Hello,

We clean offices at night and want an autonomous floor-cleaning robot: a vacuum cleaner that does carpeted corridors and open-plan floors alone and takes the lift to the next floor. We would take 20 a year. Each should cost us no more than €15,000, with hardly any money tied up in tooling.

Its navigation needs a clear view over partitions 1,600 mm high. Aisles and lifts limit it to 600 mm long, 550 mm wide and 2,000 mm high, and it must turn round in a 700 mm aisle. We want about 60 kg, ready to run. It should travel at 0.5 m/s, clean a path at least 280 mm wide, climb 1:12 ramps and cross 8 mm sills. One charge must give 45 minutes of cleaning at about 400 W; our chargers are 24 V. It should hold 3 litres of dust, up to 2 kg, which the cleaner removes without tools.

There are people, chairs and stairs about. It must stop before a stair edge, notice what it touches and survive a 250 N bump on the nose. If someone leans on it with 100 N at a height of 1.5 m, nothing may break, and we would like it to stay upright. It needs an emergency stop, and one person must be able to push a dead robot aside.

It has to work with what is in the buildings: magnetic guide tape at the lifts, radio lift calls and an infrared link in the lift car. For acceptance runs it carries reflective 16 mm tracking balls, some visible from every side.

The maker is a general machine builder with welding, turning, milling, sheet metal, painting and plastics printing. Castings, forgings, pressings, mouldings, extrusions, springs, rubber goods and circuit boards come from regular suppliers.

Regards

The designer's answer:

## A tall sensor on a narrow base

The view over 1,600 mm partitions puts the laser locator on a mast, with its window at 1,773 mm. The heaviest items therefore go low. I estimate 68 kg, or 670 N.

A sideways push at 1.5 m tips the robot at 670 × 180/1,500 = 80 N, with the wheels 180 mm from the middle. Holding 100 N needs 224 mm. The wheel's outer face would then lie at 240 mm and the bumper 35.5 mm beyond it: 551 mm wide. That breaks the width limit, so this stand holds only 80 N, though the structure is designed for 100 N. A falling robot can hurt someone: wheels and outrigger feet must move out, under a closer bumper, until 100 N topples it in no direction. Their places have to be worked out within 550 mm and the 700 mm turn, with the side drop sensors looking further ahead of the tyres than their present 112 mm, and may call for ballast.

| Choice | Taken | Alternative | Why it loses |
|---|---|---|---|
| Steering | two driven wheels at mid-length, a caster at each end | steered front wheel, fixed axle 185 mm behind the middle | turning about its axle takes 185 + 257 + 232 = 674 mm and leaves 26 mm of a 700 mm aisle; turning about the middle leaves 187 mm |
| Springing | rigid drive wheels, sprung casters | sprung drive wheels | 1 mm more squeeze at one wheel moves the locator 1,773/360 = 4.9 mm |
| Casters | two levers, linked | two separate sprung levers | the body can pitch on them, and the mast nods |
| Battery | two 12 V lead blocks | lithium pack | lighter, but dearer, and it removes ballast |
| Covers | rolled and folded sheet | moulded shells | large tools spread over 20 robots a year |

## Keeping the drive wheels on the floor

Each caster lever turns 45 mm from the middle and carries its caster 140 mm further out. Links join their inner ends, so both casters rise together. Two springs press on the rear arm, 60 mm from its pivot. Each is squeezed 12 mm at 18.5 N/mm, about 220 N. The casters get 2 × 220 × 60/140 = 189 N, about 205 N with the levers' own weight. The drive wheels keep 465 N.

At the foot of a 1:12 ramp the levers turn 3.1° of the 3.5° available, and about 410 N stays on the drive wheels.

Ramp torque per wheel is (670 × 0.083 + 68 × 0.3) × 0.075/2 = 2.9 N m. The gearmotor gives 7.5 N m rated and 15 N m peak. Its 3,000 rpm through 40:1 is 75 rpm, or 0.59 m/s on a 150 mm wheel; the driver limits it to 0.5 m/s.

An 8 mm sill gives a wheel a lever of √(75² − 67²) = 33.7 mm. That takes 233 N × 33.7 mm = 7.9 N m at first. After 2.4 mm of rise the casters reach their lower stop and the drive wheels can carry everything: 335 N × 28.4 mm = 9.5 N m. Both are below peak, but the start needs a grip of 33.7/67 = 0.5 at the edge.

## Wheels that stay parallel

The wheel overhangs two 6202 bearings spaced 17 mm. The outer one carries 233 × 44.5/17 = 610 N. The 15 mm axle sees 233 × 27.5 = 6,400 N mm, or 19 MPa, and 56 MPa if a push tips all 670 N on to one wheel. The gearhead's hollow shaft floats on its key and carries no wheel load.

Two dowels, 104 mm apart, place each wheel carrier under the base plate. The front hole is round, and the rear one is a slot running fore and aft, so the carriers stay interchangeable.

## Air from carpet to tail

A 308 mm mouth feeds a 38 mm hose, then bag, HEPA filter, 300 W blower, exhaust filter and a grille in the tail. The nozzle floats on a towed yoke and can roll 4° each way, so either end can ride up alone. The hose enters the bag near its top, so dust does not run back. A relief valve opens at 5 kPa behind the main filter; it cools the blower and reports a full bag or a clog. A hinged lid with a magnet opens over both bag and filter.

## Edges, touch and stopping

From 0.5 m/s the robot stops in 0.5²/(2 × 1.5) + 0.05 × 0.5 = 0.108 m. Eight drop sensors watch for edges. The side ones look 112 mm ahead of the drive wheels, in line with the tyres' outer edges; the front ones look 159 mm ahead of the trailing front caster.

The skirt hangs on a ring that floats 10 mm fore and aft. Three inductive sensors trip after 2 mm. The contact strips stand 6.5 mm outside the drum. At the 0.04 m/s creep used near obstacles and in reverse, the robot needs 2.5 mm more. The tracking balls sit on deck, slopes, lid and head, because on the drum's sides they would meet a wall 12 mm before the strips.

## Making twenty a year

The price and tooling aims rule out castings and large moulds. The only mould is for the tyre.

| Pieces | Material | Process | What it asks of the shape |
|---|---|---|---|
| Base plate | mild steel S235 | laser, drill, ream; slots milled | flat, 6 mm |
| Shells, skirts, head covers | aluminium 5052-H32 | laser, roll, fold; shells welded; paint | single curvature |
| Hatch, door, grille | steel DC01 | laser, roll | drum radius |
| Rocker, cheeks, outriggers | mild steel S235 | laser, fold where needed, zinc | open folds |
| Uprights, turret posts | aluminium 6063-T6 | sawn profile, tapped | square ends |
| Swing arm, pivot block | aluminium 6061-T6 | sawn bar, reamed, tapped | constant section |
| Wheel carriers | aluminium 6061-T6 | milled | pilot and bearing seat bored in one setting |
| Mast and plugs | aluminium 6061-T6 | sawn tube, turned plugs, welded | round joints |
| Hubs; axles | 6061-T6; C45 | turned | round |
| Tyres | TPU | moulded on the hub | parting line in mid-tread |
| Nozzle, yoke, ducts, blower can | PA12 | powder printing | undercuts allowed |
| Trim, lips, pads; gaskets, silencer | EPDM; foam | cut from sheet | flat blanks |

Gearmotors, casters, blower, scanner, locator, depth camera, drivers, computer, safety relay and batteries are bought.

## Current and cables

Cleaning at 400 W draws 16.7 A, so 45 minutes take 12.5 Ah. The batteries hold 20 Ah at that rate. Controls sit on two side panels, with cables in saddles along both edges. The locator's cable runs inside the mast. The bumper leads sag and the front shell's leads have loops, so both can move. The rear shell's leads end in one plug.

## Building and opening it

1. Base plate, uprights and battery tray.
2. Bumper, casters, drive modules, nozzle.
3. Cleaning unit, side panels, upper deck, mast and head.
4. Front shell, filter, bag, lid and door.
5. Batteries, rear shell, exhaust filter, grille and tracking balls.

With the rear shell and clamp off, the batteries draw out astern. A hand reaches the brake release levers through the rear arch.

## Check against the brief

| Target | Verdict |
|---|---|
| €15,000, little tooling | not costed; sheet, bar, printing and lead batteries serve it, but parts and hours have to be priced before release |
| 600 × 550 × 2,000 mm | met: 513 × 463 × 1,788 over the contact strips |
| Turn in 700 mm | met: 513 mm circle |
| View over 1,600 mm | met: 1,773 mm |
| About 60 kg | missed: about 68 kg; weight low down keeps it upright, so would the buyer take 68 kg, or more with ballast? |
| 0.5 m/s | met by gearing |
| 280 mm path | met: 308 mm mouth |
| 1:12 ramp | torque met, and lever travel at the foot; at the crest the casters droop only 2.4 of the 185/24 = 7.7 mm needed, so the robot rocks there, and the lower stop must let the levers droop about 3.2° instead of 1°; grip to be tested |
| 8 mm sill | torque met; grip to be tested |
| 45 minutes, 400 W, 24 V | capacity met; actual draw to be tested; the two blocks in series match a 24 V charger, but do the buyer's suit sealed lead? |
| 3 litres, 2 kg, no tools | volume met: about 3.4 litres, drawn out by hand under the lid; 2 kg not shown: bag and card to be tested with it |
| Stop before stairs | not assured at 0.5 m/s: in straight travel 108 mm against 112 mm leaves 4 mm to spare; that is too little for a slippery floor, so near mapped stairs the computer keeps it to 0.3 m/s, where half the braking still stops it in 0.3²/(2 × 0.75) + 0.05 × 0.3 = 0.075 m; an edge missing from the map is still met at full speed, where half the braking takes 0.5²/(2 × 0.75) + 0.05 × 0.5 = 0.192 m, so the side and front sensors, with 112 and 159 mm, must both look further ahead; braking on the slipperiest floor and turning beside an edge to be tested |
| Notice a touch | missed in part: low objects trip it after 2 mm, except inside the arches, where only a sonar watches; a wall meets the strips first, except at the right front, where the service door's hinges stand 1.2 mm beyond them, and a touch above 184 mm goes unnoticed; more strips must go up drum, turret, mast and head, with a feeler for the arches to be worked out clear of the casters |
| 250 N bump | to be tested |
| 100 N at 1.5 m, no damage | mast met: 100 × 410/11,900 = 3.4 MPa at its foot; the whole frame, and a fall, to be tested |
| 100 N, upright | missed: one drive wheel lifts from 465 × 180/1,500 = 56 N and the robot falls at about 80 N; toward a corner it starts to tip at about 55 N |
| Emergency stop | met: button on the turret's rear |
| Push a dead robot | brakes release by hand; effort to be tested |
| Tape, radio, infrared link | sensors fitted; to be tested in the building |
| Tracking balls | met: 11, on all sides |

Other trade-offs:

- An obstacle that scanner and sonar both miss would be met at full speed, where 108 mm of stopping far exceeds the bumper's 10 mm. A depth camera on the turret therefore watches ahead and brings the robot down to creep. It stands 961 mm up and looks from 26° down to 32° up, so it sees the floor from 961/tan 26° − 134 = 1,836 mm ahead of the nose, and things as high as the robot from (1,788 − 961)/tan 32° − 134 = 1,189 mm. The computer has to remember low and high things as it nears them. Any that come in nearer, below or above the view, and escape scanner and sonar too are still met at full speed; those two sit below 230 mm and miss most of what is high. A second camera, high on the head and looking steeply down, has to be worked out to close this gap. The blind spots of both have to be tested, and they add to the price.
- The 308 mm mouth leaves about 232 − 154 = 78 mm uncleaned beside a wall. A stand widened to the full 550 mm would leave 275 − 154 = 121 mm.
- The front rocker has 0.4 mm of end play and the nozzle yoke 0.6 mm. Folding and printing scatter can use that up, so some will need dressing at assembly.

The wider stand, the deeper caster droop, the side and front drop sensors' longer look, the fuller touch sensing and the second camera are not in the model below yet, and all five hold up its release, as does the pricing; the weight and the chargers wait for the buyer's answer.

design.py (build123d, millimetres) builds the pieces and their assembly, and ends with product, the parts list, where each made piece names the folder of its shop programs. Its other words: bodies: what moves as one, the first standing still; joins: how the copies of a body hold; joints: a tree, each at 0 in the pose drawn; stops: copies that meet at the end of a range; loops: pins that close a linkage; rolls: how it runs on the floor; springs: their two ends; cables: drawn only; order: each copy with the way it comes from, and how far; show: about six seconds of the product at work; along: threaded on before the wire is fixed; bends: pressed aside as the other moves; yearly: how many are made in a year; spec: the ratings, loads, sizes and flows of such a product; drives: what moves each axis; tools: tool points with their payload; tolerances: datums, sizes and fits that matter, by piece. Part 1 of 5:

FILE: design.py
"""Office floor-cleaning robot: an oval drum on two drive wheels and two casters, with a laser locator on a mast.

The lamp faces -x, and the left side is -y. Shells and decks share the robot's upright axis as their origin.
"""
import math
from collections import defaultdict
from functools import cache

from build123d import *


# Drum: two half circles with a short flat on each flank, cut off by a slope at both ends
SKIN = 1.5
SEAM = 0.6
DRUM_R, FLAT = 225, 25
DRUM_Z, DECK_Z = 198, 782
RIDGE_X, SLOPE = 118, 50
SLOT_ANGLE, SLOT_Z = 41, 230
SEAM_SCREW_X, SEAM_SCREW_Z, DECK_SCREW_Y = 17, (398, 582), (123, 180)
FOOT_SCREW_Z, FOOT_FRONT, FOOT_REAR = 215, 51, 38
STRAP_X, STRAP_END_Y = -20, 112
HATCH_T, HATCH_ANGLE, HATCH_X, HATCH_Z = 0.8, 68, 2, (232, 402)
HATCH_SCREW_ANGLE, HATCH_SCREW_X, HATCH_SCREW_Z = 70, -7, (240, 394)
OPENING_ANGLE, OPENING_X, OPENING_Z = 72.5, -22, (246, 388)
DOOR_ANGLE, DOOR_X, DOOR_Z, DOOR_HINGE_Z = 58, -3, (215, 422), (242, 395)
DOOR_MAGNET_X, DOOR_MAGNET_Z = -12, 318
CATCH_SCREW_Z = (599, 615)
FINGER_HOLE, FINGER_X = 20, -42
CATCH_S, CATCH_L, CATCH_HALF, MAGNET_D, MAGNET_T, LID_SWITCH_Y = 169, 18, 26, 15, 3, -16
GRILLE_Z, GRILLE_SCREW = 573, (88, 27)  # round the drum from its tail, and up from the grille's middle
GRILLE_EDGE, GRILLE_SLOT, GRILLE_PITCH, GRILLE_SLOTS, VENT = 8, (4, 60), 7, 16, (60, 36)  # VENT is half the drum's opening

# Dust lid; s runs down the slope from the ridge
LID_S, LID_TIP, LID_SIDE, LID_HALF, LID_LAP = 19, 184, 95, 138, 4
HINGE_S, HINGE_Y, HINGE_L, HINGE_LEAF, HINGE_H, HINGE_OPEN = 18, 112, 40, 15, 4.5, 146
HINGE_HOLE, HINGE_PITCH = 9.5, 24

# Turret, mast and head
TURRET_HALF, TURRET_Z, TURRET_LEAN, TURRET_R = 107, 1118, 3, 30
TURRET_SEAM_X, TURRET_FOOT_Y, TURRET_FOOT_R, TURRET_HOLE = -10, 130, 4, 112
TURRET_SCREW_X, TURRET_SCREW_Z, TURRET_SCREW_Y = 14, (815, 953, 1094), (68, 94)
LAMP_Z, LAMP_D, LINK_Z, PANEL_HOLE = 1005, 52, 1040, 22.4
STOP_Y, STOP_Z, RESET_Z = 55, 835, 900
LOOP_Y, LOOP_Z, LOOP_GLAND_S = 20, 802, 70
SOCKET_Y, SOCKET_S, SOCKET_PITCH, LEAD_GLAND_S = -35, 80, 48, 165
CAMERA_Z, CAMERA_BODY, CAMERA_PITCH, CAMERA_BOSS = 960, (90, 24, 25), 45, (10, 8)  # between the lamp and the open dust lid
MAST_D, MAST_WALL, MAST_Z, HEAD_Z = 90, 2, 1090, 1555
PLUG_LIP, PLUG_L, PLUG_BORE, PLUG_PCD = 4, 18, 40, 66
HEAD_X, HEAD_HALF, HEAD_TOP_HALF, HEAD_HALF_W, HEAD_TOP, HEAD_R = 23, 114.5, 100, 70, 1756, 4
HOOD_Z, HOOD_KINK_Z, TRAY_TOP, TRAY_END_R, TRAY_SCREW = 1608, 1648, 1632, 10, (52, 54)
HEAD_SCREW_Z, HEAD_SCREW_X, HEAD_SCREW_Y = 1622, 98, 57
OPTICS_D, OPTICS_TOP = 48, 1788
HEAD_PLATE_T, STAND_T, STAND_HALF, LOCATOR_Z, RADIO_X = 5, 2, 42, 1640, 98
AERIAL_WINDOW, EAR_T = (13, 32), 2

# Bumper: skirts and contact strips on a floating ring
BAND_R, BAND_T, BAND_Z, RING_Z, RING_T = 221.5, 6, 154, 184, 3
RING_R, RING_BORE_R = 223, 209
SKIRT_Z, SKIRT_TOP, SKIRT_SEAM_X = 20, 169.5, 37
ARCH_HALF, ARCH_Z, ARCH_R = 95, 113, 55
RIVET_Z, RIVET_STEP, SEAM_RIVET_X, SEAM_RIVET_Z = 161, 20, 24, (31, 97)
STRIP_Z, STRIP_H, STRIP_T, STRIP_SPLIT_X = 170, 14, 10, 83
TRIM_Z, TRIM_H = 11, 19
STRAP_BACK, STRAP_LAP, STRAP_EDGE = 14, 22, 8
BUMP, HANGER_D, HANGER_HEAD, HANGER_T, HANGER_PLAY = 10, 12, 44, 3, 0.3
FRONT_HANGER, REAR_HANGER_X = (-140, 140), 195
FRONT_POST, REAR_POST_X, CENTRING_SPAN, CENTRING_Z = (-168, 105), 157, 55, 171
POST_D, POST_NECK, POST_GROOVE, POST_HEAD, POST_THREAD = 10, 7, 3, 2.5, 10
CENTRING_WIRE, CENTRING_D, CENTRING_COILS, CENTRING_FREE = 1.8, 15, 15, 51  # free length inside the hooks
FRONT_TARGET, REAR_TARGET_X, TARGET_D, TARGET_L, TARGET_GAP = (-186, 113), 230, 4, 8, 0.6  # steel pins under the bumper sensors
TARGET_HOLE = TARGET_D - 0.02  # a press fit for the m6 pins
SENSOR_D, SENSOR_PITCH, SENSOR_TOP = 5, 0.5, 24

# Frame
BASE_Z, BASE_T, BASE_R = 191, 6, 219
BASE_TOP = BASE_Z + BASE_T
PROFILE, UPRIGHT_X, UPRIGHT_Y = 30, 80, 112
MIDDLE_Z, MIDDLE_T, MIDDLE_X, MIDDLE_LIP, MIDDLE_SCREW_Z = 473, 3, (-94, 100), 32, 453
UPPER_T, UPPER_HALF, HARNESS_X = 8, (100, 130), 10
UPPER_TOP = DECK_Z - 2 * SKIN
TURRET_POST, TURRET_PLATE_T = (45, 65), 6
PANEL_T, PANEL_HALF, PANEL_Z, PANEL_SCREW_Z = 3, 97, 212, (235, 505, 700)
PANEL_Y = UPRIGHT_Y + PROFILE / 2 + PANEL_T
FRONT_GROMMET, REAR_GROMMET, GROMMET_HOLE = (-116, 92), (150, 102), 28
BRACKET_T, BRACKET_FOOT, BRACKET_HOLE = 2, 19, 9
SADDLE_X, SADDLE_Z, SADDLE_W = 125, (305, 512), 52

# Drive modules; y counts outward from the robot's middle
WHEEL_D, WHEEL_W, TRACK, HUB_D = 150, 32, 360, 136
AXLE_Z = WHEEL_D / 2
HUB_RECESS_D, HUB_INNER, HUB_OUTER, HUB_HOLE, HUB_PCD = 124, 3, 8, 22, 78
CARRIER_Y, CARRIER_W, CARRIER_LOBE, CARRIER_HALF, CARRIER_FLARE = 126, 32, 38, 60, (14, 40)
CARRIER_SCREW_X, DOWEL_X, DOWEL_D, DOWEL_L, CARRIER_HOLE, CARRIER_HOLE_Z = 30, 52, 6, 16, 48, 150
DOWEL_HOLE, DOWEL_SLOT = DOWEL_D + 0.03, (8, DOWEL_D + 0.05)  # slip fits in the base plate for the ISO 2338 m6 pins
AXLE_D, COLLAR_D, KEY_W, KEY_L, KEY_DEPTH = 15, 20, 5, 18, 3  # DIN 6885 key 5 x 5
KEYSEAT_W = KEY_W - 0.02  # P9
BEARING_D, BEARING_W, SPACER_W, LEAD_IN = 35, 11, 6, 0.5  # 6202
CIRCLIP_D, CIRCLIP_GROOVE = 14.3, 1.1  # DIN 471
GEAR_FLANGE, GEAR_PCD, GEAR_PILOT, GEAR_Y, MOTOR_Y = 60, 70, 30, 58, 90  # gearhead flange 60 square
END_THREAD, AXLE_SEAT = 12, AXLE_D + 0.006  # k5
SHIELD_T, SHIELD_HALF, WASHER_T = 2, 34, 3
WING_X, WING_H, SIDE_DROP_Y, SIDE_DROP_TILT = 106, 32, 178, 10  # their spots lie on the tyre's outer edge, 112 before and behind it
OUTRIGGER_T, OUTRIGGER_SCREW, OUTRIGGER_EDGE, FOOT_X, FOOT_GAP = 5, (46, 132), 20, (168, 190), 14
CARRIER_MID = CARRIER_Y + CARRIER_W / 2
OUTRIGGER_Y = CARRIER_Y - OUTRIGGER_T
WHEEL_Y = (TRACK - WHEEL_W) / 2
SEAT_Y = CARRIER_Y + CARRIER_W - 2 * BEARING_W - SPACER_W
AXLE_Y = (MOTOR_Y - 2, WHEEL_Y + WHEEL_W - HUB_OUTER - 1)
KEY_Y = ((AXLE_Y[0] + CARRIER_Y) / 2, (WHEEL_Y + HUB_INNER + AXLE_Y[1]) / 2)

# Casters and sensors
CASTER_X, CASTER_D, CASTER_TRAIL, CASTER_H, CASTER_PITCH = 185, 75, 22, 100, 46  # holes 46 x 46 for M6
SONAR_X = 42
DROP_X, DROP_Z, DROP_TILT = 2, 135, 45  # they look out through the arches, and see the floor 322 from the middle
DROP_BODY, DROP_PITCH = (20, 32, 12), 20
GUIDE_X, GUIDE_BODY, GUIDE_Z, GUIDE_POST_Y, GUIDE_POST_D, GUIDE_THREAD = -22, (30, 160, 17), 25, 27, 15, 14  # it reads tape from 10 to 50 away
SENSOR_BOX, SENSOR_BOX_PITCH, SENSOR_BOX_Y = (32, 84, 20), 100, 90
SCANNER_X, SCANNER_W, SCANNER_Z, SCANNER_HOLE = -195, 50, 163, (13, 39)
GYRO_PITCH = 52

# Caster suspension. The drive wheels are rigid, so the mast does not sway. The casters ride on two levers whose inner ends are linked: they can only rise
# together, so the mast does not nod either, below 1.2 m/s2 in a start and 1.7 in a stop. Two springs put 205 N on them and leave 465 on the drive wheels.
# These keep 410 N at the foot of a 1:12 ramp, where the levers turn by 3.1 deg, and as much while they push the front caster over a 10 mm sill with 110 N.
PIVOT_X, ARM_W, ARM_H, ARM_END, SWING = 45, 80, 20, (12, 46), (-1, 3.5)
ROCKER_L, ROCKER_Z, BLOCK_SCREW_Y, LINK_L, LINK_W, LINK_GAP = 62, (98, 130), 25, 28, 20, 0.3
ROCKER_FLOOR_END, ROCKER_WINDOW, ROCKER_WINDOW_R, ROCKER_RELIEF = -68, (62, 60), 22, 10
PIN_D, PIN_END, CLIP_D, BUSH_D, BUSH_L, BUSH_FLANGE, SLEEVE_D = 10, 2.5, 8, 14, 12, 1.3, 16  # DIN 6799 clips
STOP_ARM, CHEEK_T, CHEEK_GAP, CHEEK_X, CHEEK_FLANGE = (90, 100), 3, 1.5, (28, 150), 30
SPRING_X, SPRING_Y, SEAT_T, SEAT_H = 105, 24, 3, 15
SPRING_WIRE, SPRING_D, SPRING_COILS, SPRING_FREE = 4, 30, 8, 77
PIVOT_Z = CASTER_H + ARM_H / 2
CHEEK_Y = ARM_W / 2 + CHEEK_GAP
LINK_Y, LINK_TOP = CHEEK_Y + CHEEK_T + LINK_GAP, PIVOT_Z + LINK_L
SPRING_Z = CASTER_H + ARM_H + SEAT_T
SPRING_L = BASE_Z - SEAT_T - SPRING_Z

# Nozzle: a yoke tows it, and it rolls on the yoke's cross bar, so that either skid can rise by itself
NOZZLE_X, NOZZLE_W, NOZZLE_HALF, NOZZLE_Z, SKID_Z, SKID_RAMP = -82, 320, 17, (8, 28), 2, 12
LIP_T, LIP_Z, LIP_SCREW_Z, LIP_SCREW_Y, RAMP_L = 2, (1, 27), 20, (-135, -45, 45, 135), 18
YOKE_X, YOKE_Z, YOKE_LEG_Z, YOKE_STOP, NOZZLE_LIFT, NOZZLE_ROLL = -180, 50, (52, 72), (-142, 66), 10, 4
BACK_X, BACK_HALF, BACK_Z = -58, 60, (32, 68)
SHOULDER_D, SHOULDER_L, SHOULDER_THREAD, PLAY = 8, 16, 11, 0.3  # ISO 7379 shoulder screws
YOKE_HALF = OUTRIGGER_Y - PLAY

# Cleaning unit; the bag lies square to the front slope, and d is the depth under it
HOSE_X, HOSE_Y, HOSE_D, HOSE_WALL, HOSE_BEND, HOSE_BEND_Z, HOSE_HOLE = -122, 111, 38, 3, 150, 570, 60  # hose bore 38
SPIGOT_D, BARB_D, BARB_L, DUCT_BORE, THROAT_Z, DUCT_FLANGE = HOSE_D + 2, HOSE_D + 2.6, 25, 33, 102, 4
BAG_S, BAG_Y, BAG_DEPTH, BAG_R = (38, 146), (-78, 70), (18, 242), 20  # 3.5 l
INLET_S, INLET_PITCH, CARD_W, CARD_T, CARD_DEPTH, HOLDER_T, RAIL_T = 76, 76, 60, 2.5, (3, 92), 5.5, 2
CHAMBER_X, CHAMBER_HALF, CHAMBER_TOP, CHAMBER_T, FOOT_T, FOOT_W = (-63, 80), 84, 665, 2, 4, 16
SPONGE_T, SQUEEZED, SLEEVE_BORE, GASKET_HOLE = 6, 4, 5, 8  # closed-cell EPDM sponge, free and fitted
MOUTH_S, MOUTH_HALF, RIM_W, RIM_T, RIM_DEPTH, SEAL_W, SEAL_H = (35, 146), 80, 12, 4, 6, 10, 9
FOOT_Z = MIDDLE_Z + SQUEEZED
BLOWER_Z, BLOWER_SCREW, CAN_D, CAN_WALL, CAN_FLANGE = 555, (50, 69), 114, 3, 6
FAN_D, FAN_L, BLOWER_L, INLET_D, LINER_T = 106, 50, 115, 44, 8
MOTOR_CASE_D, BLOWER_TERMINAL, LEAD_HOLE, LEAD_BOSS, LINER_GAP = 70, (45, 98), 10, (18, 5), 30
EXHAUST_FILTER, EXHAUST_WALL, EXHAUST_LEDGE, CAN_END, CAN_SPOKES, SPOKE_W = (70, 110, 15), 7, 5, 4, 6, 6
FILTER, FILTER_KEY, PLENUM = (112, 122, 20), 10, 8
VALVE_AT, VALVE_D, VALVE_H, VALVE_POCKET, BYPASS_H = (83, 40), 34, 32, 13, 5.5  # from the blower's axis, up and to the left

# Supply and controls
BATTERY, BATTERY_GAP, TIE_X, TRAY_T, CLAMP_T = (77, 181, 170), 14, 66, 1.5, 2  # 6-DZF-22 block
TERMINAL, TERMINAL_D, TERMINAL_H, BATTERY_LEAD, LEAD_TILT = (22, 75), 14, 6, 6, 18
FUSE_BODY, FUSE_SOCKET_X, FUSE_SOCKET_Z, FUSE_OUTLET_Z, KNOB_THREAD = (36, 68, 30), 16, 19, 23, 12
NUT_H, SPACER_BORE = 5.2, 8  # ISO 4032 M6
BATTERY_TOP = BASE_TOP + TRAY_T + BATTERY[2]
CLAMP_Z = BATTERY_TOP + SQUEEZED
BOARD_T, STANDOFF_L, BOARD_EDGE = 1.6, 10, 5
SOCKET_DEPTH, SOCKET_L, UNIT_FOOT, UNIT_NOTCH = 14, 8, 3, 6
UNIT = {  # width, height, depth, sockets a side
    "Wheel driver": (130, 66, 32, 4), "Fuse block": (90, 80, 40, 5), "Converter": (100, 44, 26, 2), "Computer": (140, 104, 46, 3),
    "Isolator": (56, 64, 50, 1), "Contactor": (70, 52, 60, 3), "Safety relay": (110, 90, 44, 6), "Battery guard": (56, 64, 36, 3)}
BOARD = {"Motion board": (130, 90), "Blower board": (100, 70)}
LEFT, RIGHT = -1, 1
ON_PANEL = {  # piece, kind, side, x, z
    "left driver": ("Wheel driver", "Wheel driver", LEFT, 0, 270), "fuses": ("Fuse block", "Fuse block", LEFT, -50, 354),
    "12 V": ("Converter 12 V", "Converter", LEFT, 0, 420), "5 V": ("Converter 5 V", "Converter", LEFT, 0, 470),
    "computer": ("Computer", "Computer", LEFT, 0, 652), "right driver": ("Wheel driver", "Wheel driver", RIGHT, 0, 270),
    "isolator": ("Isolator", "Isolator", RIGHT, -50, 345), "first contactor": ("Contactor", "Contactor", RIGHT, 0, 481),
    "second contactor": ("Contactor", "Contactor", RIGHT, 0, 541), "relay": ("Safety relay", "Safety relay", RIGHT, 0, 703),
    "guard": ("Battery guard", "Battery guard", RIGHT, -50, 415)}
BOARD_Z, PANEL_TOP = {LEFT: 552, RIGHT: 615}, {LEFT: 715, RIGHT: 755}
CONNECTOR_X, CONNECTOR, CONNECTOR_PITCH = 85, (30, 70, 22), 100

# Tracking markers on rubber pads
PAD_T, BALL_D = 1, 16
CORNER_PAD_X, CORNER_PAD_Y, CORNER_PAD_S = 77, 160, 58
HEAD_PAD_Z, HEAD_PAD_H, HEAD_BALL_Y, HEAD_BALL_Z = 1585, 44, 53, 1577
SHOULDER_BALL_Y, LID_PAD_S = 207, 138  # all balls stay inside the line of the contact strips
KNOB_S, MARKER_FOOT = 130, 14

CLEAR = {3: 3.4, 4: 4.5, 5: 5.5, 6: 6.6, 8: 9}
TAP_DRILL = {3: 2.5, 4: 3.3, 5: 4.2, 6: 5, 8: 6.8}
PITCH = {3: 0.5, 4: 0.7, 5: 0.8, 6: 1, 8: 1.25}
CLINCH = {3: (4.2, 6.3, 1.5), 4: (5.4, 7.9, 2)}  # shank, body, height
ON_FLOOR = (Align.CENTER, Align.CENTER, Align.MIN)
HANGING = (Align.CENTER, Align.CENTER, Align.MAX)
UP, DOWN, AHEAD, ASTERN = (0, 0, 1), (0, 0, -1), (-1, 0, 0), (1, 0, 0)
SIDES = (LEFT, RIGHT)


def sin(angle):
    return math.sin(math.radians(angle))


def cos(angle):
    return math.cos(math.radians(angle))


def tan(angle):
    return math.tan(math.radians(angle))


# ---------------------------------------------------------------- places on the robot

def facing(point, z=UP, x=None):
    """A place whose z axis points the given way."""
    return Plane(origin=point, x_dir=x, z_dir=z).location


def behind(at, depth):
    """The place on the far side of a wall of that depth, looking the other way."""
    return at * Pos(0, 0, -depth) * Rot(180, 0, 0)


def lifted(seats, lift):
    return [at * Pos(0, 0, lift) for at in seats]


def corners(x, y):
    return [(i * x, j * y) for i in (-1, 1) for j in (-1, 1)]


def pair(x, y):
    return [(x, -y), (x, y)]


def circle_of(d, count, start=0):
    return [(d / 2 * cos(start + 360 * k / count), d / 2 * sin(start + 360 * k / count)) for k in range(count)]


def level(points, z, way=UP):
    return [facing((x, y, z), way, ASTERN) for x, y in points]


# Stations round the oval count from the nose along the drum's skin, positive on the left side.
QUARTER = math.pi * DRUM_R / 2
TAIL = 2 * (QUARTER + FLAT)


def front(angle):
    return math.radians(angle) * DRUM_R


def flank(x):
    return TAIL / 2 + x


def rear(angle):
    return TAIL - front(angle)


def both(stations):
    return sorted({side * u for u in stations for side in SIDES})


def on_oval(r, u, z=0):
    """The place at station u on the oval of radius r: z points outward and y up."""
    u = (u + TAIL) % (2 * TAIL) - TAIL
    straight = min(max(abs(u) - QUARTER, 0), 2 * FLAT)
    angle = math.degrees((abs(u) - straight) / DRUM_R)
    out = Vector(-cos(angle), -math.copysign(1, u) * sin(angle), 0)
    return facing(Vector(straight - FLAT, 0, z) + out * r, out, Vector(UP).cross(out))


FRONT_SLOPE = Plane(origin=(-RIDGE_X, 0, DECK_Z), x_dir=(-cos(SLOPE), 0, -sin(SLOPE)), z_dir=(-sin(SLOPE), 0, cos(SLOPE)))
ABOUT_TURN = Rot(0, 0, 180)


def on_slope(s, y=0, lift=0, end=-1):
    """The place s down the front slope (end -1) or the rear slope (end 1)."""
    at = FRONT_SLOPE.location * Pos(s, end * y, lift)
    return at if end < 0 else ABOUT_TURN * at


def under_slope(s, depth):
    """The point (x, z) at that depth under the front slope."""
    point = on_slope(s, 0, -depth).position
    return point.X, point.Z


def depth_at(s, x):
    """How deep under the front slope the normal through s comes to x."""
    return (x - under_slope(s, 0)[0]) / sin(SLOPE)


def swung(point, about, angle):
    """A point (x, z) turned about another; what lies behind the pivot rises."""
    x, z = point[0] - about[0], point[1] - about[1]
    return about[0] + x * cos(angle) - z * sin(angle), about[1] + x * sin(angle) + z * cos(angle)


def on_turret(end, y, z):
    x = TURRET_HALF - (z - DECK_Z) * tan(TURRET_LEAN)
    return facing((end * x, y, z), (end * cos(TURRET_LEAN), 0, sin(TURRET_LEAN)), (0, end, 0))


def on_side(side, x, y, z):
    """A place on an upright face that looks to the left or the right."""
    return facing((x, side * y, z), (0, side, 0), ASTERN)


def on_panel(side, x, z):
    return facing((x, side * PANEL_Y, z), (0, side, 0), (-side, 0, 0))


def drop_seat(end, side):
    """A drop sensor beside the front (end -1) or rear caster; it looks along its own -y."""
    return facing((end * (CASTER_X + DROP_X), side * (CHEEK_Y + CHEEK_T), DROP_Z), (0, side, 0), Vector(-cos(DROP_TILT), 0, -end * sin(DROP_TILT)) * side)


def wing_seat(end, side):
    """A drop sensor before or behind a drive wheel."""
    z = AXLE_Z + SHIELD_HALF - WING_H / 2
    return facing((end * WING_X, side * SIDE_DROP_Y, z), (end, 0, 0), Vector(0, cos(SIDE_DROP_TILT), side * sin(SIDE_DROP_TILT)) * end)


def drop_screws(seat, lift=0):
    return [seat * Pos(x, y, lift) for x, y in pair(0, DROP_PITCH / 2)]


def hinge_holes(leaf):
    """Screw seats of a hinge's fixed (-1) or moving (1) leaf, from its pin, on the sheet that the leaf lies on."""
    return [Pos(leaf * HINGE_HOLE, y, SKIN * (leaf > 0) - HINGE_H) for _, y in pair(0, HINGE_PITCH / 2)]


LID_HINGES = [on_slope(HINGE_S, y, HINGE_H) for _, y in pair(0, HINGE_Y)]
DOOR_TILT = math.degrees(HINGE_HOLE / DRUM_R)  # each leaf lies on the curve of the drum
DOOR_HINGES = [on_oval((DRUM_R + HINGE_H) / cos(DOOR_TILT), -front(DOOR_ANGLE) + 1, z) * ABOUT_TURN for z in DOOR_HINGE_Z]
DOOR_LEAF = {leaf: [at * Rot(0, leaf * DOOR_TILT, 0) for at in DOOR_HINGES] for leaf in (-1, 1)}
DOOR_SCREWS = {leaf: [at * hole for at in DOOR_LEAF[leaf] for hole in hinge_holes(leaf)] for leaf in (-1, 1)}
LID_SCREWS = {leaf: [at * hole for at in LID_HINGES for hole in hinge_holes(leaf)] for leaf in (-1, 1)}
FOOT_SCREWS = {-1: both([front(FOOT_FRONT)]), 1: both([rear(FOOT_REAR)])}
DRUM_BRACKETS = [on_oval(DRUM_R - SKIN - 0.15, u, BASE_TOP) * Rot(-90, 0, 0) for u in FOOT_SCREWS[-1] + FOOT_SCREWS[1]]
BRACKET_SCREWS = [at * Pos(x, BRACKET_FOOT, 0) for at in DRUM_BRACKETS for x in (-BRACKET_HOLE, BRACKET_HOLE)]
HATCH_FRONT = [on_oval(DRUM_R, front(HATCH_SCREW_ANGLE), z) for z in HATCH_SCREW_Z]
HATCH_REAR = [on_oval(DRUM_R, flank(HATCH_SCREW_X), z) for z in HATCH_SCREW_Z]
CATCH_SCREWS = [on_oval(DRUM_R, 0, z) for z in CATCH_SCREW_Z]
GRILLE_SCREWS = [on_oval(DRUM_R, TAIL + u, GRILLE_Z + z) for u, z in corners(*GRILLE_SCREW)]
LID_SWITCH = on_slope(CATCH_S, LID_SWITCH_Y, -SKIN - 0.5)
DOOR_MAGNET = on_oval(DRUM_R, -flank(DOOR_MAGNET_X), DOOR_MAGNET_Z)
SOCKET = on_slope(SOCKET_S, SOCKET_Y, end=1)
SOCKET_SCREWS = [SOCKET * Pos(0, y) for _, y in pair(0, SOCKET_PITCH / 2)]
GLANDS = [on_slope(LEAD_GLAND_S, SOCKET_Y, end=1), on_slope(LOOP_GLAND_S, LOOP_Y, end=1), on_turret(1, LOOP_Y, LOOP_Z)]
CAMERA, CAMERA_SCREWS = on_turret(-1, 0, CAMERA_Z), [(-CAMERA_PITCH / 2, 0), (CAMERA_PITCH / 2, 0)]
HANGERS = [*pair(*FRONT_HANGER), (REAR_HANGER_X, 0)]
RING_POSTS = [*pair(*FRONT_POST), (REAR_POST_X, 0)]
BASE_POSTS = [*pair(FRONT_POST[0] + CENTRING_SPAN * cos(60), FRONT_POST[1] - CENTRING_SPAN * sin(60)), (REAR_POST_X - CENTRING_SPAN, 0)]
TARGETS = [*pair(*FRONT_TARGET), (REAR_TARGET_X, 0)]
RING_SCREWS = {-1: both([front(37), front(57), front(81)]), 1: both([flank(12), rear(70), rear(40)])}
FRONT_RIVETS = both([front(RIVET_STEP * k) for k in range(5)])
SIDE_RIVETS = both([flank(9), flank(SEAM_RIVET_X)])
REAR_RIVETS = both([rear(RIVET_STEP * (k + 0.5)) for k in range(4)])
STRIP_LEADS = {end: on_oval(BAND_R, u, STRIP_Z + STRIP_H / 2 - 2) for end, u in ((-1, -front(68)), (1, -rear(32)))}
CASTERS = {"front": Pos(-CASTER_X, 0, CASTER_H), "rear": Pos(CASTER_X, 0, CASTER_H)}
SONARS = {end: Pos(end * (CASTER_X + SONAR_X), 0, CASTER_H) for end in (-1, 1)}
SONAR_SCREWS, BLOCK_SCREWS = {end: pair(at.position.X, 8) for end, at in SONARS.items()}, pair(-PIVOT_X, BLOCK_SCREW_Y)
CASTER_BOLTS = corners(CASTER_PITCH / 2, CASTER_PITCH / 2)
ARM_PIVOT, STOP_RISE = (PIVOT_X, PIVOT_Z), (ARM_H + SLEEVE_D) / 2
ARM_STOPS = [swung((PIVOT_X + reach, PIVOT_Z + way * STOP_RISE), ARM_PIVOT, angle) for reach, way, angle in zip(STOP_ARM, (-1, 1), SWING)]
CHEEK_SCREWS = [(x, side * (CHEEK_Y + CHEEK_FLANGE - 10)) for side in SIDES for x in (CHEEK_X[0] + 10, SPRING_X, CHEEK_X[1] - 10)]
SPRINGS = pair(SPRING_X, SPRING_Y)
CARRIER_SCREWS, DOWELS = corners(CARRIER_SCREW_X, CARRIER_MID), corners(DOWEL_X, CARRIER_MID)
FRONT_DOWELS, REAR_DOWELS = DOWELS[:2], DOWELS[2:]
TIE_RODS = [(-TIE_X, 0), (TIE_X, 0)]
GROMMETS = [*pair(*FRONT_GROMMET), *pair(*REAR_GROMMET)]
DECK_GROMMETS = [(HARNESS_X, 0), (-10, -88)]  # the second is for the depth camera's lead
GUIDE_POSTS = pair(GUIDE_X, GUIDE_POST_Y)
SENSOR_BOX_SCREWS = [(end * SENSOR_BOX_PITCH / 2, SENSOR_BOX_Y) for end in (-1, 1)]
SHELL_SOCKET, CONNECTOR_SCREWS = facing((CONNECTOR_X, 0, UPPER_TOP - UPPER_T), DOWN, ASTERN), pair(CONNECTOR_X, CONNECTOR_PITCH / 2)
INLET_DEPTH = depth_at(INLET_S, HOSE_X)
INLET_Z = under_slope(INLET_S, INLET_DEPTH)[1]
INLET = facing((HOSE_X, CHAMBER_HALF, INLET_Z), (0, 1, 0), FRONT_SLOPE.x_dir)  # y points to the lid
INLET_SCREWS = [(-INLET_PITCH / 2, 0), (INLET_PITCH / 2, 0)]
SCANNER_SCREWS = [(SCANNER_X + x, y) for x, y in corners(*SCANNER_HOLE)]
GYRO_SCREWS = [(-GYRO_PITCH / 2, 0), (GYRO_PITCH / 2, 0)]
CHAMBER_SCREWS = [(x, y) for x in (CHAMBER_X[0] - 9, CHAMBER_X[1] + 9) for y in (-60, 0, 60)]
BLOWER = facing((CHAMBER_X[1], 0, BLOWER_Z), ASTERN, UP)
WALL_S, WALL_HALF, WALL_DEPTH = (MOUTH_S[0] - 2 * CHAMBER_T, MOUTH_S[1] + CHAMBER_T), CHAMBER_HALF - CHAMBER_T, RIM_DEPTH + RIM_T
ROOF_TOP = under_slope(WALL_S[0], WALL_DEPTH)
VALVE = BLOWER * Pos(*VALVE_AT)
STAND_SCREWS, LOCATOR_SCREWS, RADIO_SCREWS = corners(36, STAND_HALF + 11), corners(36, 26), pair(RADIO_X, 46)
SADDLES = [(x, z) for x in (-SADDLE_X, SADDLE_X) for z in SADDLE_Z]


def seam_screws(side):
    """Where the rear shell is screwed to the straps of the front shell: drum, deck and turret."""
    drum = [on_side(side, SEAM_SCREW_X, DRUM_R, z) for z in SEAM_SCREW_Z]
    deck = level([(SEAM_SCREW_X, side * y) for y in DECK_SCREW_Y], DECK_Z)
    turret = [on_side(side, TURRET_SCREW_X, TURRET_HALF, z) for z in TURRET_SCREW_Z]
    return drum, deck, turret + level([(TURRET_SCREW_X, side * y) for y in TURRET_SCREW_Y], TURRET_Z)


def caster_bolts(label):
    return [CASTERS[label] * Pos(x, y) for x, y in CASTER_BOLTS]


def head_screws(z, inset=0):
    """The eight screw seats round the head, about its own middle."""
    sides = [on_side(side, x, HEAD_HALF_W - inset, z) for side in SIDES for x in (-HEAD_SCREW_X, HEAD_SCREW_X)]
    return sides + [facing((end * (HEAD_HALF - inset), y, z), (end, 0, 0)) for end, y in corners(1, HEAD_SCREW_Y)]


def unit_screws(kind):
    w, h = UNIT[kind][:2]
    return [(k * 40 * (w >= 100), k * (h / 2 - UNIT_NOTCH)) for k in (-1, 1)]


def board_screws(name):
    return corners(BOARD[name][0] / 2 - BOARD_EDGE, BOARD[name][1] / 2 - BOARD_EDGE)


def socket_heights(kind):
    _, h, _, count = UNIT[kind]
    return [(k + 0.5) * h / count - h / 2 for k in range(count)]


# ---------------------------------------------------------------- sketches and features that many pieces share

def outline(points, radii=None, plane=Plane.XY):
    """A polygon; radii rounds the corners that it names by their index."""
    area = sum(a[0] * b[1] - a[1] * b[0] for a, b in zip(points, [*points[1:], points[0]]))
    with BuildSketch(plane) as sketch:
        Polygon(*(points if area > 0 else points[::-1]), align=None)
        for radius in set((radii or {}).values()):
            vertices = sketch.vertices()
            fillet([min(vertices, key=lambda v: math.dist((v.X, v.Y), points[k])) for k in radii if radii[k] == radius], radius)
    return sketch.sketch


def rectangle(x0, x1, y0, y1, r=0, plane=Plane.XY):
    return outline([(x0, y0), (x1, y0), (x1, y1), (x0, y1)], dict.fromkeys(range(4), r) if r else None, plane)


def turned(*points):
    """Half the section of a round piece, as (diameter, z)."""
    return outline([(d / 2, z) for d, z in points], plane=Plane.XZ)


def folded(points, t, r, plane):
    """The section of a folded sheet: points run along one face, the metal lies to their left, r is the inner radius."""
    p = [Vector(*q) for q in points]
    ways = [(b - a).normalized() for a, b in zip(p, p[1:])]
    lefts = [Vector(-w.Y, w.X) for w in ways]
    far = [q + (a + b) * (t / (1 + a.dot(b))) for q, a, b in zip(p, [lefts[0], *lefts], [*lefts, lefts[-1]])]
    radii = {}
    for k in range(1, len(p) - 1):
        turns_left = ways[k - 1].cross(ways[k]).Z > 0
        radii[k], radii[2 * len(p) - 1 - k] = (r + t, r) if turns_left else (r, r + t)
    return outline([(q.X, q.Y) for q in p + far[::-1]], radii, plane)


def hat(half, flange, height, t):
    """A top-hat section across y: the web lies on z = 0, the flanges end at that height."""
    half_way = [(half, 0), (half, height - t), (flange, height - t)]
    return folded([(-y, z) for y, z in half_way[::-1]] + half_way, t, t, Plane.YZ)


def course(r, u0, u1, z=0):
    """The line round the oval from one station to another."""
    breaks = [QUARTER, TAIL - QUARTER, TAIL + QUARTER, 2 * TAIL - QUARTER]
    stations = [u0, *(u for u in both(breaks) if u0 + 0.01 < u < u1 - 0.01), u1]
    edges = []
    for a, b in zip(stations, stations[1:]):
        p, m, q = (on_oval(r, u, z).position for u in (a, (a + b) / 2, b))
        edges.append(Edge.make_line(p, q) if (m - (p + q) / 2).length < 1e-6 else Edge.make_three_point_arc(p, m, q))
    return Wire(edges)


def wall(r, t, u0, u1, z=0):
    """The plan of a wall t thick inside the oval of radius r."""
    ends = [Edge.make_line(on_oval(r, u, z).position, on_oval(r - t, u, z).position) for u in (u0, u1)]
    return Face(Wire([*course(r, u0, u1, z).edges(), *course(r - t, u0, u1, z).edges(), *ends]))


def oval(r, z=0):
    with BuildSketch(Plane.XY.offset(z)) as sketch:
        SlotOverall(2 * (r + FLAT), 2 * r)
    return sketch.sketch


def trimmed_skin(r, u0, u1, z0, z1, shape, way):
    """The outer face of a rolled sheet, as far as it lies behind a sketch that is seen along way."""
    seen = Solid.extrude(shape.face().moved(Pos(Vector(way) * -400)), Vector(way) * 800)
    faces = [Face.extrude(edge, (0, 0, z1 - z0)) for edge in course(r, u0, u1, z0).edges()]
    return Shell([f for face in faces for f in (face & seen).faces()])


def inward(skin, t):
    """The sheet behind an outer face, with its edges cut square."""
    face = skin.faces()[0]
    middle = face.position_at(0.5, 0.5)
    looks_out = face.normal_at(middle).dot(Vector(middle.X, middle.Y, 0)) > 0
    return Solid.thicken(skin, -t if looks_out else t)


def holes(d, seats, depth=10):
    """Plain holes that start just above their seats."""
    with Locations(*[at * Pos(0, 0, 0.5) for at in seats]):
        Cylinder(d / 2, depth + 0.5, align=HANGING, mode=Mode.SUBTRACT)


def tapped(d, seats, depth):
    """Blind threads; the drill goes three pitches deeper."""
    core, bottom = TAP_DRILL[d], depth + 3 * PITCH[d]
    hole = Solid.revolve(turned((0, 1), (d, 1), (d, -depth), (core, -depth), (core, -bottom), (0, -bottom - core / 2 / tan(59))).face(), 360, Axis.Z)
    add([at * hole for at in seats], mode=Mode.SUBTRACT)


def reamed(d, seats, depth):
    """Blind holes that end in the drill's point."""
    hole = Solid.revolve(turned((0, 1), (d, 1), (d, -depth), (0, -depth - d / 2 / tan(59))).face(), 360, Axis.Z)
    add([at * hole for at in seats], mode=Mode.SUBTRACT)


def countersunk_holes(d, seats, depth):
    with Locations(*seats):
        CounterSinkHole(CLEAR[d] / 2, 1.12 * d, depth, 90)


def block(x0, x1, y0, y1, z0, z1, r=0, mode=Mode.ADD):
    extrude(rectangle(x0, x1, y0, y1, r, Plane.XY.offset(z0)), z1 - z0, dir=UP, mode=mode)


def rod(d, z0, z1, points=((0, 0),), mode=Mode.ADD):
    with Locations(*[(x, y, z0) for x, y in points]):
        Cylinder(d / 2, z1 - z0, align=ON_FLOOR, mode=mode)


def ring(d, bore, t):
    with BuildPart() as p:
        rod(d, 0, t)
        rod(bore, 0, t, mode=Mode.SUBTRACT)
    return p.part


# ---------------------------------------------------------------- shells

def under_shoulder():
    """All that lies below the underside of deck and slopes, seen from the side."""
    ridge, top, reach = RIDGE_X - SKIN * tan(SLOPE / 2), DECK_Z - SKIN, 150
    half = [(ridge, top), (ridge + reach, top - reach * tan(SLOPE)), (ridge + reach, 0)]
    return outline([(-x, z) for x, z in half[::-1]] + half, {2: SKIN, 3: SKIN}, Plane.XZ)


def drum_half():
    edge = flank(-SEAM / 2)
    return inward(trimmed_skin(DRUM_R, -edge, edge, DRUM_Z, DECK_Z, under_shoulder(), (0, 1, 0)), SKIN)


def window(u0, u1, z0, z1):
    extrude(wall(DRUM_R + 1, SKIN + 2, u0, u1, z0), z1 - z0, dir=UP, mode=Mode.SUBTRACT)


def make_front_drum():
    with BuildPart() as p:
        add(drum_half())
        window(-front(SLOT_ANGLE), front(SLOT_ANGLE), DRUM_Z - 1, SLOT_Z)
        window(front(OPENING_ANGLE), flank(OPENING_X), *OPENING_Z)
        window(-flank(OPENING_X), -front(OPENING_ANGLE), OPENING_Z[0] + 22, OPENING_Z[1] - 16)
        holes(CLEAR[4], [on_oval(DRUM_R, u, FOOT_SCREW_Z) for u in FOOT_SCREWS[-1]] + CATCH_SCREWS + HATCH_REAR)
        holes(CLINCH[4][0], HATCH_FRONT)
        holes(CLINCH[3][0], DOOR_SCREWS[-1])
        holes(10.2, [DOOR_MAGNET, *DOOR_SCREWS[1]])
    return p.part


def round_vent(r, t, margin, mode=Mode.ADD):
    """A wall t thick over the exhaust opening in the drum's tail, and a margin beyond it."""
    u, z = (half + margin for half in VENT)
    extrude(wall(r, t, TAIL - u, TAIL + u, GRILLE_Z - z), 2 * z, dir=UP, mode=mode)


def make_rear_drum():
    with BuildPart() as p:
        add(ABOUT_TURN * drum_half())
        round_vent(DRUM_R + 1, SKIN + 2, 0, Mode.SUBTRACT)
        holes(CLEAR[4], [on_oval(DRUM_R, u, FOOT_SCREW_Z) for u in FOOT_SCREWS[1]] + seam_screws(LEFT)[0] + seam_screws(RIGHT)[0])
        holes(CLINCH[4][0], GRILLE_SCREWS)
    return p.part


def make_exhaust_grille():
    """Its middle bar keeps the exhaust filter on its seat."""
    u, z, (w, h) = GRILLE_SCREW[0] + GRILLE_EDGE, VENT[1] + GRILLE_EDGE, GRILLE_SLOT
    with BuildPart() as p:
        extrude(wall(DRUM_R + HATCH_T, HATCH_T, TAIL - u, TAIL + u, GRILLE_Z - z), 2 * z, dir=UP)
        with BuildSketch(*[Plane(on_oval(DRUM_R, TAIL + (k - (GRILLE_SLOTS - 1) / 2) * GRILLE_PITCH, GRILLE_Z)) for k in range(GRILLE_SLOTS)]):
            SlotOverall(h, w, rotation=90)
        extrude(amount=2 * HATCH_T, both=True, mode=Mode.SUBTRACT)
        holes(CLEAR[4], lifted(GRILLE_SCREWS, HATCH_T))
    return p.part


def make_exhaust_gasket():
    """Inside the drum; the rim of the blower can squeezes it by a third when the rear shell goes on."""
    with BuildPart() as p:
        round_vent(DRUM_R - SKIN, SPONGE_T, GRILLE_EDGE)
        round_vent(DRUM_R, 2 * SPONGE_T, 0, Mode.SUBTRACT)
    return p.part


def ridge_fold(lift, t, r, y0, y1):
    """The fold from deck to front slope, in a sheet whose top lies lift above the deck; and where its two flats begin."""
    tangent, corner = (r + t) * tan(SLOPE / 2), lift * tan(SLOPE / 2)
    x, z, leg = -RIDGE_X - corner, DECK_Z + lift, tangent + 0.1
    section = folded([(x + leg, z), (x, z), (x - leg * cos(SLOPE), z - leg * sin(SLOPE))], t, r, Plane.XZ.offset(-y0))
    return Solid.extrude(section.face(), (0, y1 - y0, 0)), x + tangent, tangent - corner


def shoulder_half():
    ridge_y = math.sqrt(DRUM_R ** 2 - (RIDGE_X - FLAT) ** 2)
    fold, deck_x, slope_s = ridge_fold(0, SKIN, SKIN, -ridge_y, ridge_y)
    with BuildPart() as p:
        with BuildSketch(Plane.XY.offset(DECK_Z)):
            add(oval(DRUM_R))
            add(rectangle(deck_x, -SEAM / 2, -300, 300), mode=Mode.INTERSECT)
            RectangleRounded(2 * TURRET_HALF - 8, 2 * (TURRET_HALF - SKIN), 5, mode=Mode.SUBTRACT)
        extrude(amount=-SKIN)
        add(fold)
        with BuildSketch(FRONT_SLOPE):
            with Locations((-(RIDGE_X - FLAT - SKIN * sin(SLOPE)) / cos(SLOPE), 0)):
                Ellipse(DRUM_R / cos(SLOPE), DRUM_R)
            add(rectangle(slope_s, 300, -300, 300), mode=Mode.INTERSECT)
        extrude(amount=-SKIN)
    return p.part


def lid_outline(inset=0):
    top, half = LID_S + inset, LID_HALF - inset
    with BuildSketch() as sketch:
        with BuildLine():
            Polyline((LID_SIDE, half), (top, half), (top, -half), (LID_SIDE, -half))
            ThreePointArc((LID_SIDE, -half), (LID_TIP - inset, 0), (LID_SIDE, half))
        make_face()
        fillet(sketch.vertices().group_by(Axis.X)[-1], 60)
        fillet(sketch.vertices().group_by(Axis.X)[0], 3)
    return sketch.sketch


def make_front_shoulder():
    with BuildPart() as p:
        add(shoulder_half())
        extrude(FRONT_SLOPE * lid_outline(LID_LAP), 3, both=True, mode=Mode.SUBTRACT)
        holes(CLINCH[3][0], LID_SCREWS[-1])
    return p.part


def make_rear_shoulder():
    with BuildPart() as p:
        add(ABOUT_TURN * shoulder_half())
        holes(CLEAR[4], seam_screws(LEFT)[1] + seam_screws(RIGHT)[1])
        holes(16.3, GLANDS[:2])
        holes(24, [SOCKET])
        holes(CLINCH[3][0], SOCKET_SCREWS)
    return p.part


def make_dust_lid():
    with BuildPart() as p:
        extrude(lid_outline(), SKIN, dir=UP)
        holes(CLINCH[3][0], [Pos(HINGE_S, y, HINGE_H) * hole for _, y in pair(0, HINGE_Y) for hole in hinge_holes(1)])
        holes(CLEAR[3], [Pos(KNOB_S, 0, SKIN)])
    return p.part


def turret_line(end, z):
    """The outer line of one half of the turret from the side, from height z to the seam."""
    return [(on_turret(end, 0, z).position.X, z), (on_turret(end, 0, TURRET_Z).position.X, TURRET_Z), (TURRET_SEAM_X + end * SEAM / 2, TURRET_Z)]


def turret_wrap(end):
    with BuildPart() as p:
        line = turret_line(end, DECK_Z + SKIN * sin(TURRET_LEAN))[::end]
        extrude(folded(line, SKIN, TURRET_R - SKIN, Plane.XZ), TURRET_HALF - SKIN, both=True)
        holes(TURRET_HOLE, [Pos(0, 0, TURRET_Z)], 3)
    return p.part


def make_turret_front():
    with BuildPart() as p:
        add(turret_wrap(-1))
        holes(PANEL_HOLE, [on_turret(-1, 0, LAMP_Z)])
        holes(8.2, [on_turret(-1, 0, LINK_Z)])
        holes(CAMERA_BOSS[0] + 1, [CAMERA])
        holes(CLEAR[3], [CAMERA * Pos(x, y) for x, y in CAMERA_SCREWS])
    return p.part


def make_turret_rear():
    with BuildPart() as p:
        add(turret_wrap(1))
        holes(PANEL_HOLE, [on_turret(1, STOP_Y, z) for z in (STOP_Z, RESET_Z)])
        holes(16.3, GLANDS[2:])
        holes(CLEAR[4], seam_screws(LEFT)[2][3:] + seam_screws(RIGHT)[2][3:])
    return p.part


def turret_side(end):
    """A left side plate, with a foot that turns out on to the deck."""
    knee, inner = DECK_Z + TURRET_FOOT_R + SKIN + 1, TURRET_HALF - SKIN
    line = turret_line(end, knee)
    with BuildPart() as p:
        extrude(outline([*line, (line[2][0], knee)], {1: TURRET_R}, Plane.XZ.offset(inner)), SKIN, dir=(0, -1, 0))
        foot = folded([(-TURRET_FOOT_Y, DECK_Z), (-inner, DECK_Z), (-inner, knee)], SKIN, TURRET_FOOT_R, Plane.YZ.offset(line[2][0]))
        extrude(foot, abs(line[0][0] - line[2][0]), dir=(end, 0, 0))
        if end > 0:
            holes(CLEAR[4], [seam_screws(LEFT)[1][0] * Pos(0, 0, SKIN), *seam_screws(LEFT)[2][:3]])
    return p.part


def mirrored(part, plane=Plane.XZ):
    with BuildPart() as p:
        add(part)
        mirror(about=plane, mode=Mode.REPLACE)
    return p.part


def make_turret_side_front_left():
    return turret_side(-1)


def make_turret_side_front_right():
    return mirrored(turret_side(-1))


def make_turret_side_rear_left():
    return turret_side(1)


def make_turret_side_rear_right():
    return mirrored(turret_side(1))

def drum_strap(side):
    """Backs the seam between the shells, up the flank and across the deck."""
    y, z = side * (DRUM_R - SKIN), DECK_Z - SKIN
    drum, deck, _ = seam_screws(side)
    with BuildPart() as p:
        line = [(y, DRUM_Z + 4), (y, z), (side * STRAP_END_Y, z)][::side]
        extrude(folded(line, SKIN, SKIN, Plane.YZ.offset(STRAP_X)), FLAT - STRAP_X, dir=ASTERN)
        holes(CLINCH[4][0], drum + (HATCH_REAR if side == LEFT else []))
        holes(CLEAR[4], deck)
    return p.part


def make_drum_strap_left():
    return drum_strap(LEFT)


def make_drum_strap_right():
    return drum_strap(RIGHT)


def make_turret_strap():
    y, z, half = TURRET_HALF - SKIN, TURRET_Z - SKIN, 34
    with BuildPart() as p:
        extrude(folded([(y, DECK_Z + 12), (y, z), (TURRET_HOLE / 2 + 4, z)], SKIN, SKIN, Plane.YZ.offset(TURRET_SCREW_X)), half, both=True)
        holes(CLINCH[4][0], seam_screws(RIGHT)[2])
    return p.part


def make_hatch():
    with BuildPart() as p:
        extrude(wall(DRUM_R + HATCH_T, HATCH_T, front(HATCH_ANGLE), flank(HATCH_X), HATCH_Z[0]), HATCH_Z[1] - HATCH_Z[0], dir=UP)
        holes(CLEAR[4], [at * Pos(0, 0, HATCH_T) for at in HATCH_FRONT + HATCH_REAR])
    return p.part


def make_service_door():
    r = DRUM_R + SKIN
    shape = rectangle(on_oval(r, front(DOOR_ANGLE)).position.X, DOOR_X, *DOOR_Z, 5, Plane.XZ)
    with BuildPart() as p:
        add(inward(trimmed_skin(r, -flank(DOOR_X + 5), -front(DOOR_ANGLE - 2), DRUM_Z, DECK_Z, shape, (0, 1, 0)), SKIN))
        holes(CLINCH[3][0], DOOR_SCREWS[1])
        holes(FINGER_HOLE, [on_oval(r, -flank(FINGER_X), DOOR_MAGNET_Z)])
    return p.part


def make_catch_block():
    """Holds the lid's magnet and switch under the front slope."""
    upper, foot = CATCH_S - CATCH_L / 2 - 1, CATCH_SCREW_Z[0] - 8
    top = [under_slope(s, SKIN + 0.3) for s in (upper, 210)]
    with BuildPart() as p:
        side = [*top, (-300, top[1][1]), (-300, foot), (-FLAT - DRUM_R + 14, foot), under_slope(upper, 12)]
        extrude(outline(side, plane=Plane.XZ), CATCH_HALF, both=True)
        extrude(oval(DRUM_R - SKIN), DECK_Z, mode=Mode.INTERSECT)
        holes(MAGNET_D + 0.2, [on_slope(CATCH_S, 0, -SKIN)], MAGNET_T)
        extrude(rectangle(-6.6, 6.6, -3.1, 3.1, plane=Plane(LID_SWITCH)), 7, both=True, mode=Mode.SUBTRACT)
        holes(7, [LID_SWITCH * Pos(0, 0, -7.5)], 22)
        holes(5, [at * Pos(0, 0, -SKIN) for at in CATCH_SCREWS], 8)
    return p.part


def make_striker():
    """The steel that the lid's magnet holds and its switch sees."""
    with BuildPart() as p:
        block(-CATCH_L / 2, CATCH_L / 2, 4 - CATCH_HALF, CATCH_HALF - 4, 0, SKIN, 3)
    return p.part


def make_drum_bracket():
    top = FOOT_SCREW_Z - BASE_TOP
    with BuildPart() as p:
        extrude(folded([(0, top + 8), (0, 0), (BRACKET_FOOT + 7, 0)], BRACKET_T, BRACKET_T, Plane.YZ), 8, both=True)
        block(-BRACKET_HOLE - 7, BRACKET_HOLE + 7, BRACKET_FOOT - 7, BRACKET_FOOT + 7, 0, BRACKET_T, 2)
        holes(CLEAR[4], level([(-BRACKET_HOLE, BRACKET_FOOT), (BRACKET_HOLE, BRACKET_FOOT)], BRACKET_T))
        holes(CLINCH[4][0], [facing((0, 0, top), (0, -1, 0))], 3)
    return p.part


# ---------------------------------------------------------------- mast and head

def make_mast():
    return ring(MAST_D, MAST_D - 2 * MAST_WALL, HEAD_Z - MAST_Z - 2 * PLUG_LIP)


def make_mast_plug():
    spigot = MAST_D - 2 * MAST_WALL - 0.3
    with BuildPart() as p:
        revolve(turned((PLUG_BORE + 2, 0), (MAST_D, 0), (MAST_D, PLUG_LIP), (spigot, PLUG_LIP), (spigot, PLUG_L - 1), (spigot - 2, PLUG_L),
                       (PLUG_BORE + 2, PLUG_L), (PLUG_BORE, PLUG_L - 1), (PLUG_BORE, 1)), Axis.Z)
        tapped(6, level(circle_of(PLUG_PCD, 6), 0, DOWN), 12)
    return p.part


def folded_box(line, half_width, r, end_r=None):
    """A box from one sheet. line is one half of its outer section along x, from the floor's corner at z = 0 to the rim; end_r is a wider fold at both ends."""
    corner, rise = Vector(*line[0]), (Vector(*line[1]) - Vector(*line[0])).normalized()
    outer, end_r = r + SKIN, end_r or r
    tangent = (end_r + SKIN) * tan(math.degrees(math.acos(rise.X)) / 2)
    knee, start = outer + 1, corner + rise * (tangent + 1)
    side_line = [(corner.X + knee * rise.X / rise.Y, knee), *line[1:]]
    low_corners = dict.fromkeys((len(line) - 1, len(line)), end_r - r) if end_r > r else None
    with BuildPart() as p:
        extrude(folded([(-x, z) for x, z in line[::-1]] + line, SKIN, end_r, Plane.XZ), half_width - outer, both=True)
        extrude(folded([(-half_width, knee), (-half_width, 0), (half_width, 0), (half_width, knee)], SKIN, r, Plane.YZ), corner.X - tangent, both=True)
        for end in (-1, 1):
            end_wall = [(end * x, z) for x, z in [(start.X, start.Y), *line[1:]]][::end]
            extrude(folded(end_wall, SKIN, r, Plane.XZ), half_width - SKIN - 0.2, both=True)
        for side in SIDES:
            side_wall = outline([(-x, z) for x, z in side_line[::-1]] + side_line, low_corners, Plane.XZ.offset(-side * half_width))
            extrude(side_wall, SKIN, dir=(0, -side, 0))
    return p.part


def make_head_hood():
    """Built on its back: z runs down from the top of the head."""
    with BuildPart() as p:
        add(folded_box([(HEAD_TOP_HALF, 0), (HEAD_HALF, HEAD_TOP - HOOD_KINK_Z), (HEAD_HALF, HEAD_TOP - HOOD_Z)], HEAD_HALF_W, HEAD_R))
        holes(CLEAR[4], head_screws(HEAD_TOP - HEAD_SCREW_Z), 3)
        holes(OPTICS_D + 2, [Pos(-HEAD_X, 0, SKIN)])
    return p.part


def aerial_window(x, t):
    """The radio's plastic case covers it, and its aerial looks down through it."""
    block(x - AERIAL_WINDOW[0], x + AERIAL_WINDOW[0], -AERIAL_WINDOW[1], AERIAL_WINDOW[1], 0, t, 4, Mode.SUBTRACT)


def make_head_tray():
    with BuildPart() as p:
        add(folded_box([(HEAD_HALF - SKIN, 0), (HEAD_HALF - SKIN, TRAY_TOP - HEAD_Z)], HEAD_HALF_W - SKIN, SKIN, TRAY_END_R - SKIN))
        holes(CLINCH[4][0], head_screws(HEAD_SCREW_Z - HEAD_Z, SKIN), 3)
        holes(CLEAR[6], level([(x - HEAD_X, y) for x, y in circle_of(PLUG_PCD, 6)], SKIN))
        holes(CLEAR[4], level([(x - HEAD_X, y) for x, y in corners(*TRAY_SCREW)], SKIN))
        holes(PLUG_BORE, [Pos(-HEAD_X, 0, SKIN)])
        aerial_window(RADIO_X - HEAD_X, SKIN)
    return p.part


def make_head_plate():
    with BuildPart() as p:
        block(-60, RADIO_X + 24, -62, 62, 0, HEAD_PLATE_T, 6)
        block(47, RADIO_X - 19, -48, 48, 0, HEAD_PLATE_T, 6, Mode.SUBTRACT)
        holes(CLEAR[6], level(circle_of(PLUG_PCD, 6), HEAD_PLATE_T))
        holes(4, level(STAND_SCREWS + RADIO_SCREWS + corners(*TRAY_SCREW), HEAD_PLATE_T))
        holes(GROMMET_HOLE, [Pos(0, 0, HEAD_PLATE_T)])
        aerial_window(RADIO_X, HEAD_PLATE_T)
    return p.part


STAND_H = LOCATOR_Z - HEAD_Z - SKIN - HEAD_PLATE_T


def make_locator_stand():
    with BuildPart() as p:
        extrude(hat(STAND_HALF, STAND_HALF + 19, STAND_H, STAND_T), 48, both=True)
        holes(CLEAR[4], level(LOCATOR_SCREWS, STAND_T) + level(STAND_SCREWS, STAND_H), 3)
        holes(24, [Pos(0, 0, STAND_T)])
    return p.part


# ---------------------------------------------------------------- bumper

def ring_opening():
    """The ring's middle, less two lugs at the front and a tongue at the rear."""
    lug = [(-225, 75), (FRONT_POST[0] + 12, FRONT_POST[1] - 14), (FRONT_HANGER[0] + 30, FRONT_HANGER[1] - 12), (-112, 205), (-225, 205)]
    with BuildSketch() as sketch:
        add(oval(RING_BORE_R))
        for side in SIDES:
            add(outline([(x, side * y) for x, y in lug], {1: 10, 2: 15}), mode=Mode.SUBTRACT)
        add(rectangle(REAR_POST_X - 10, 260, -22, 22, 10), mode=Mode.SUBTRACT)
    return sketch.sketch


def make_bumper_ring():
    with BuildPart() as p:
        extrude(oval(RING_R), RING_T)
        extrude(ring_opening(), RING_T, dir=UP, mode=Mode.SUBTRACT)
        holes(HANGER_D + 2 * BUMP, level(HANGERS[:2], RING_T))
        with BuildSketch(Pos(REAR_HANGER_X, 0)):
            SlotCenterToCenter(2 * BUMP - HANGER_PLAY, HANGER_D + HANGER_PLAY)
        extrude(amount=RING_T, mode=Mode.SUBTRACT)
        holes(CLEAR[4], level(RING_POSTS, RING_T))
        holes(TARGET_HOLE, level(TARGETS, RING_T))
        holes(CLEAR[3], ring_screws(-1, RING_T) + ring_screws(1, RING_T))
    return p.part


def ring_screws(end, z):
    return [Pos(on_oval(BAND_R - BAND_T / 2, u, z).position) for u in RING_SCREWS[end]]


def span(end, x, gap=SEAM):
    """From side to side round the nose (end -1) or the tail (end 1), beginning at x on both flanks."""
    u = flank(x + end * gap / 2)
    return (-u, u) if end < 0 else (u, 2 * TAIL - u)


def bumper_band(end, rivets):
    with BuildPart() as p:
        extrude(wall(BAND_R, BAND_T, *span(end, 0), BAND_Z), RING_Z - BAND_Z, dir=UP)
        holes(3.1, [on_oval(BAND_R, u, RIVET_Z) for u in rivets])
        holes(6, [STRIP_LEADS[end]])
        tapped(3, ring_screws(end, RING_Z), 8)
    return p.part


def make_front_band():
    return bumper_band(-1, FRONT_RIVETS)


def make_rear_band():
    return bumper_band(1, SIDE_RIVETS + REAR_RIVETS)
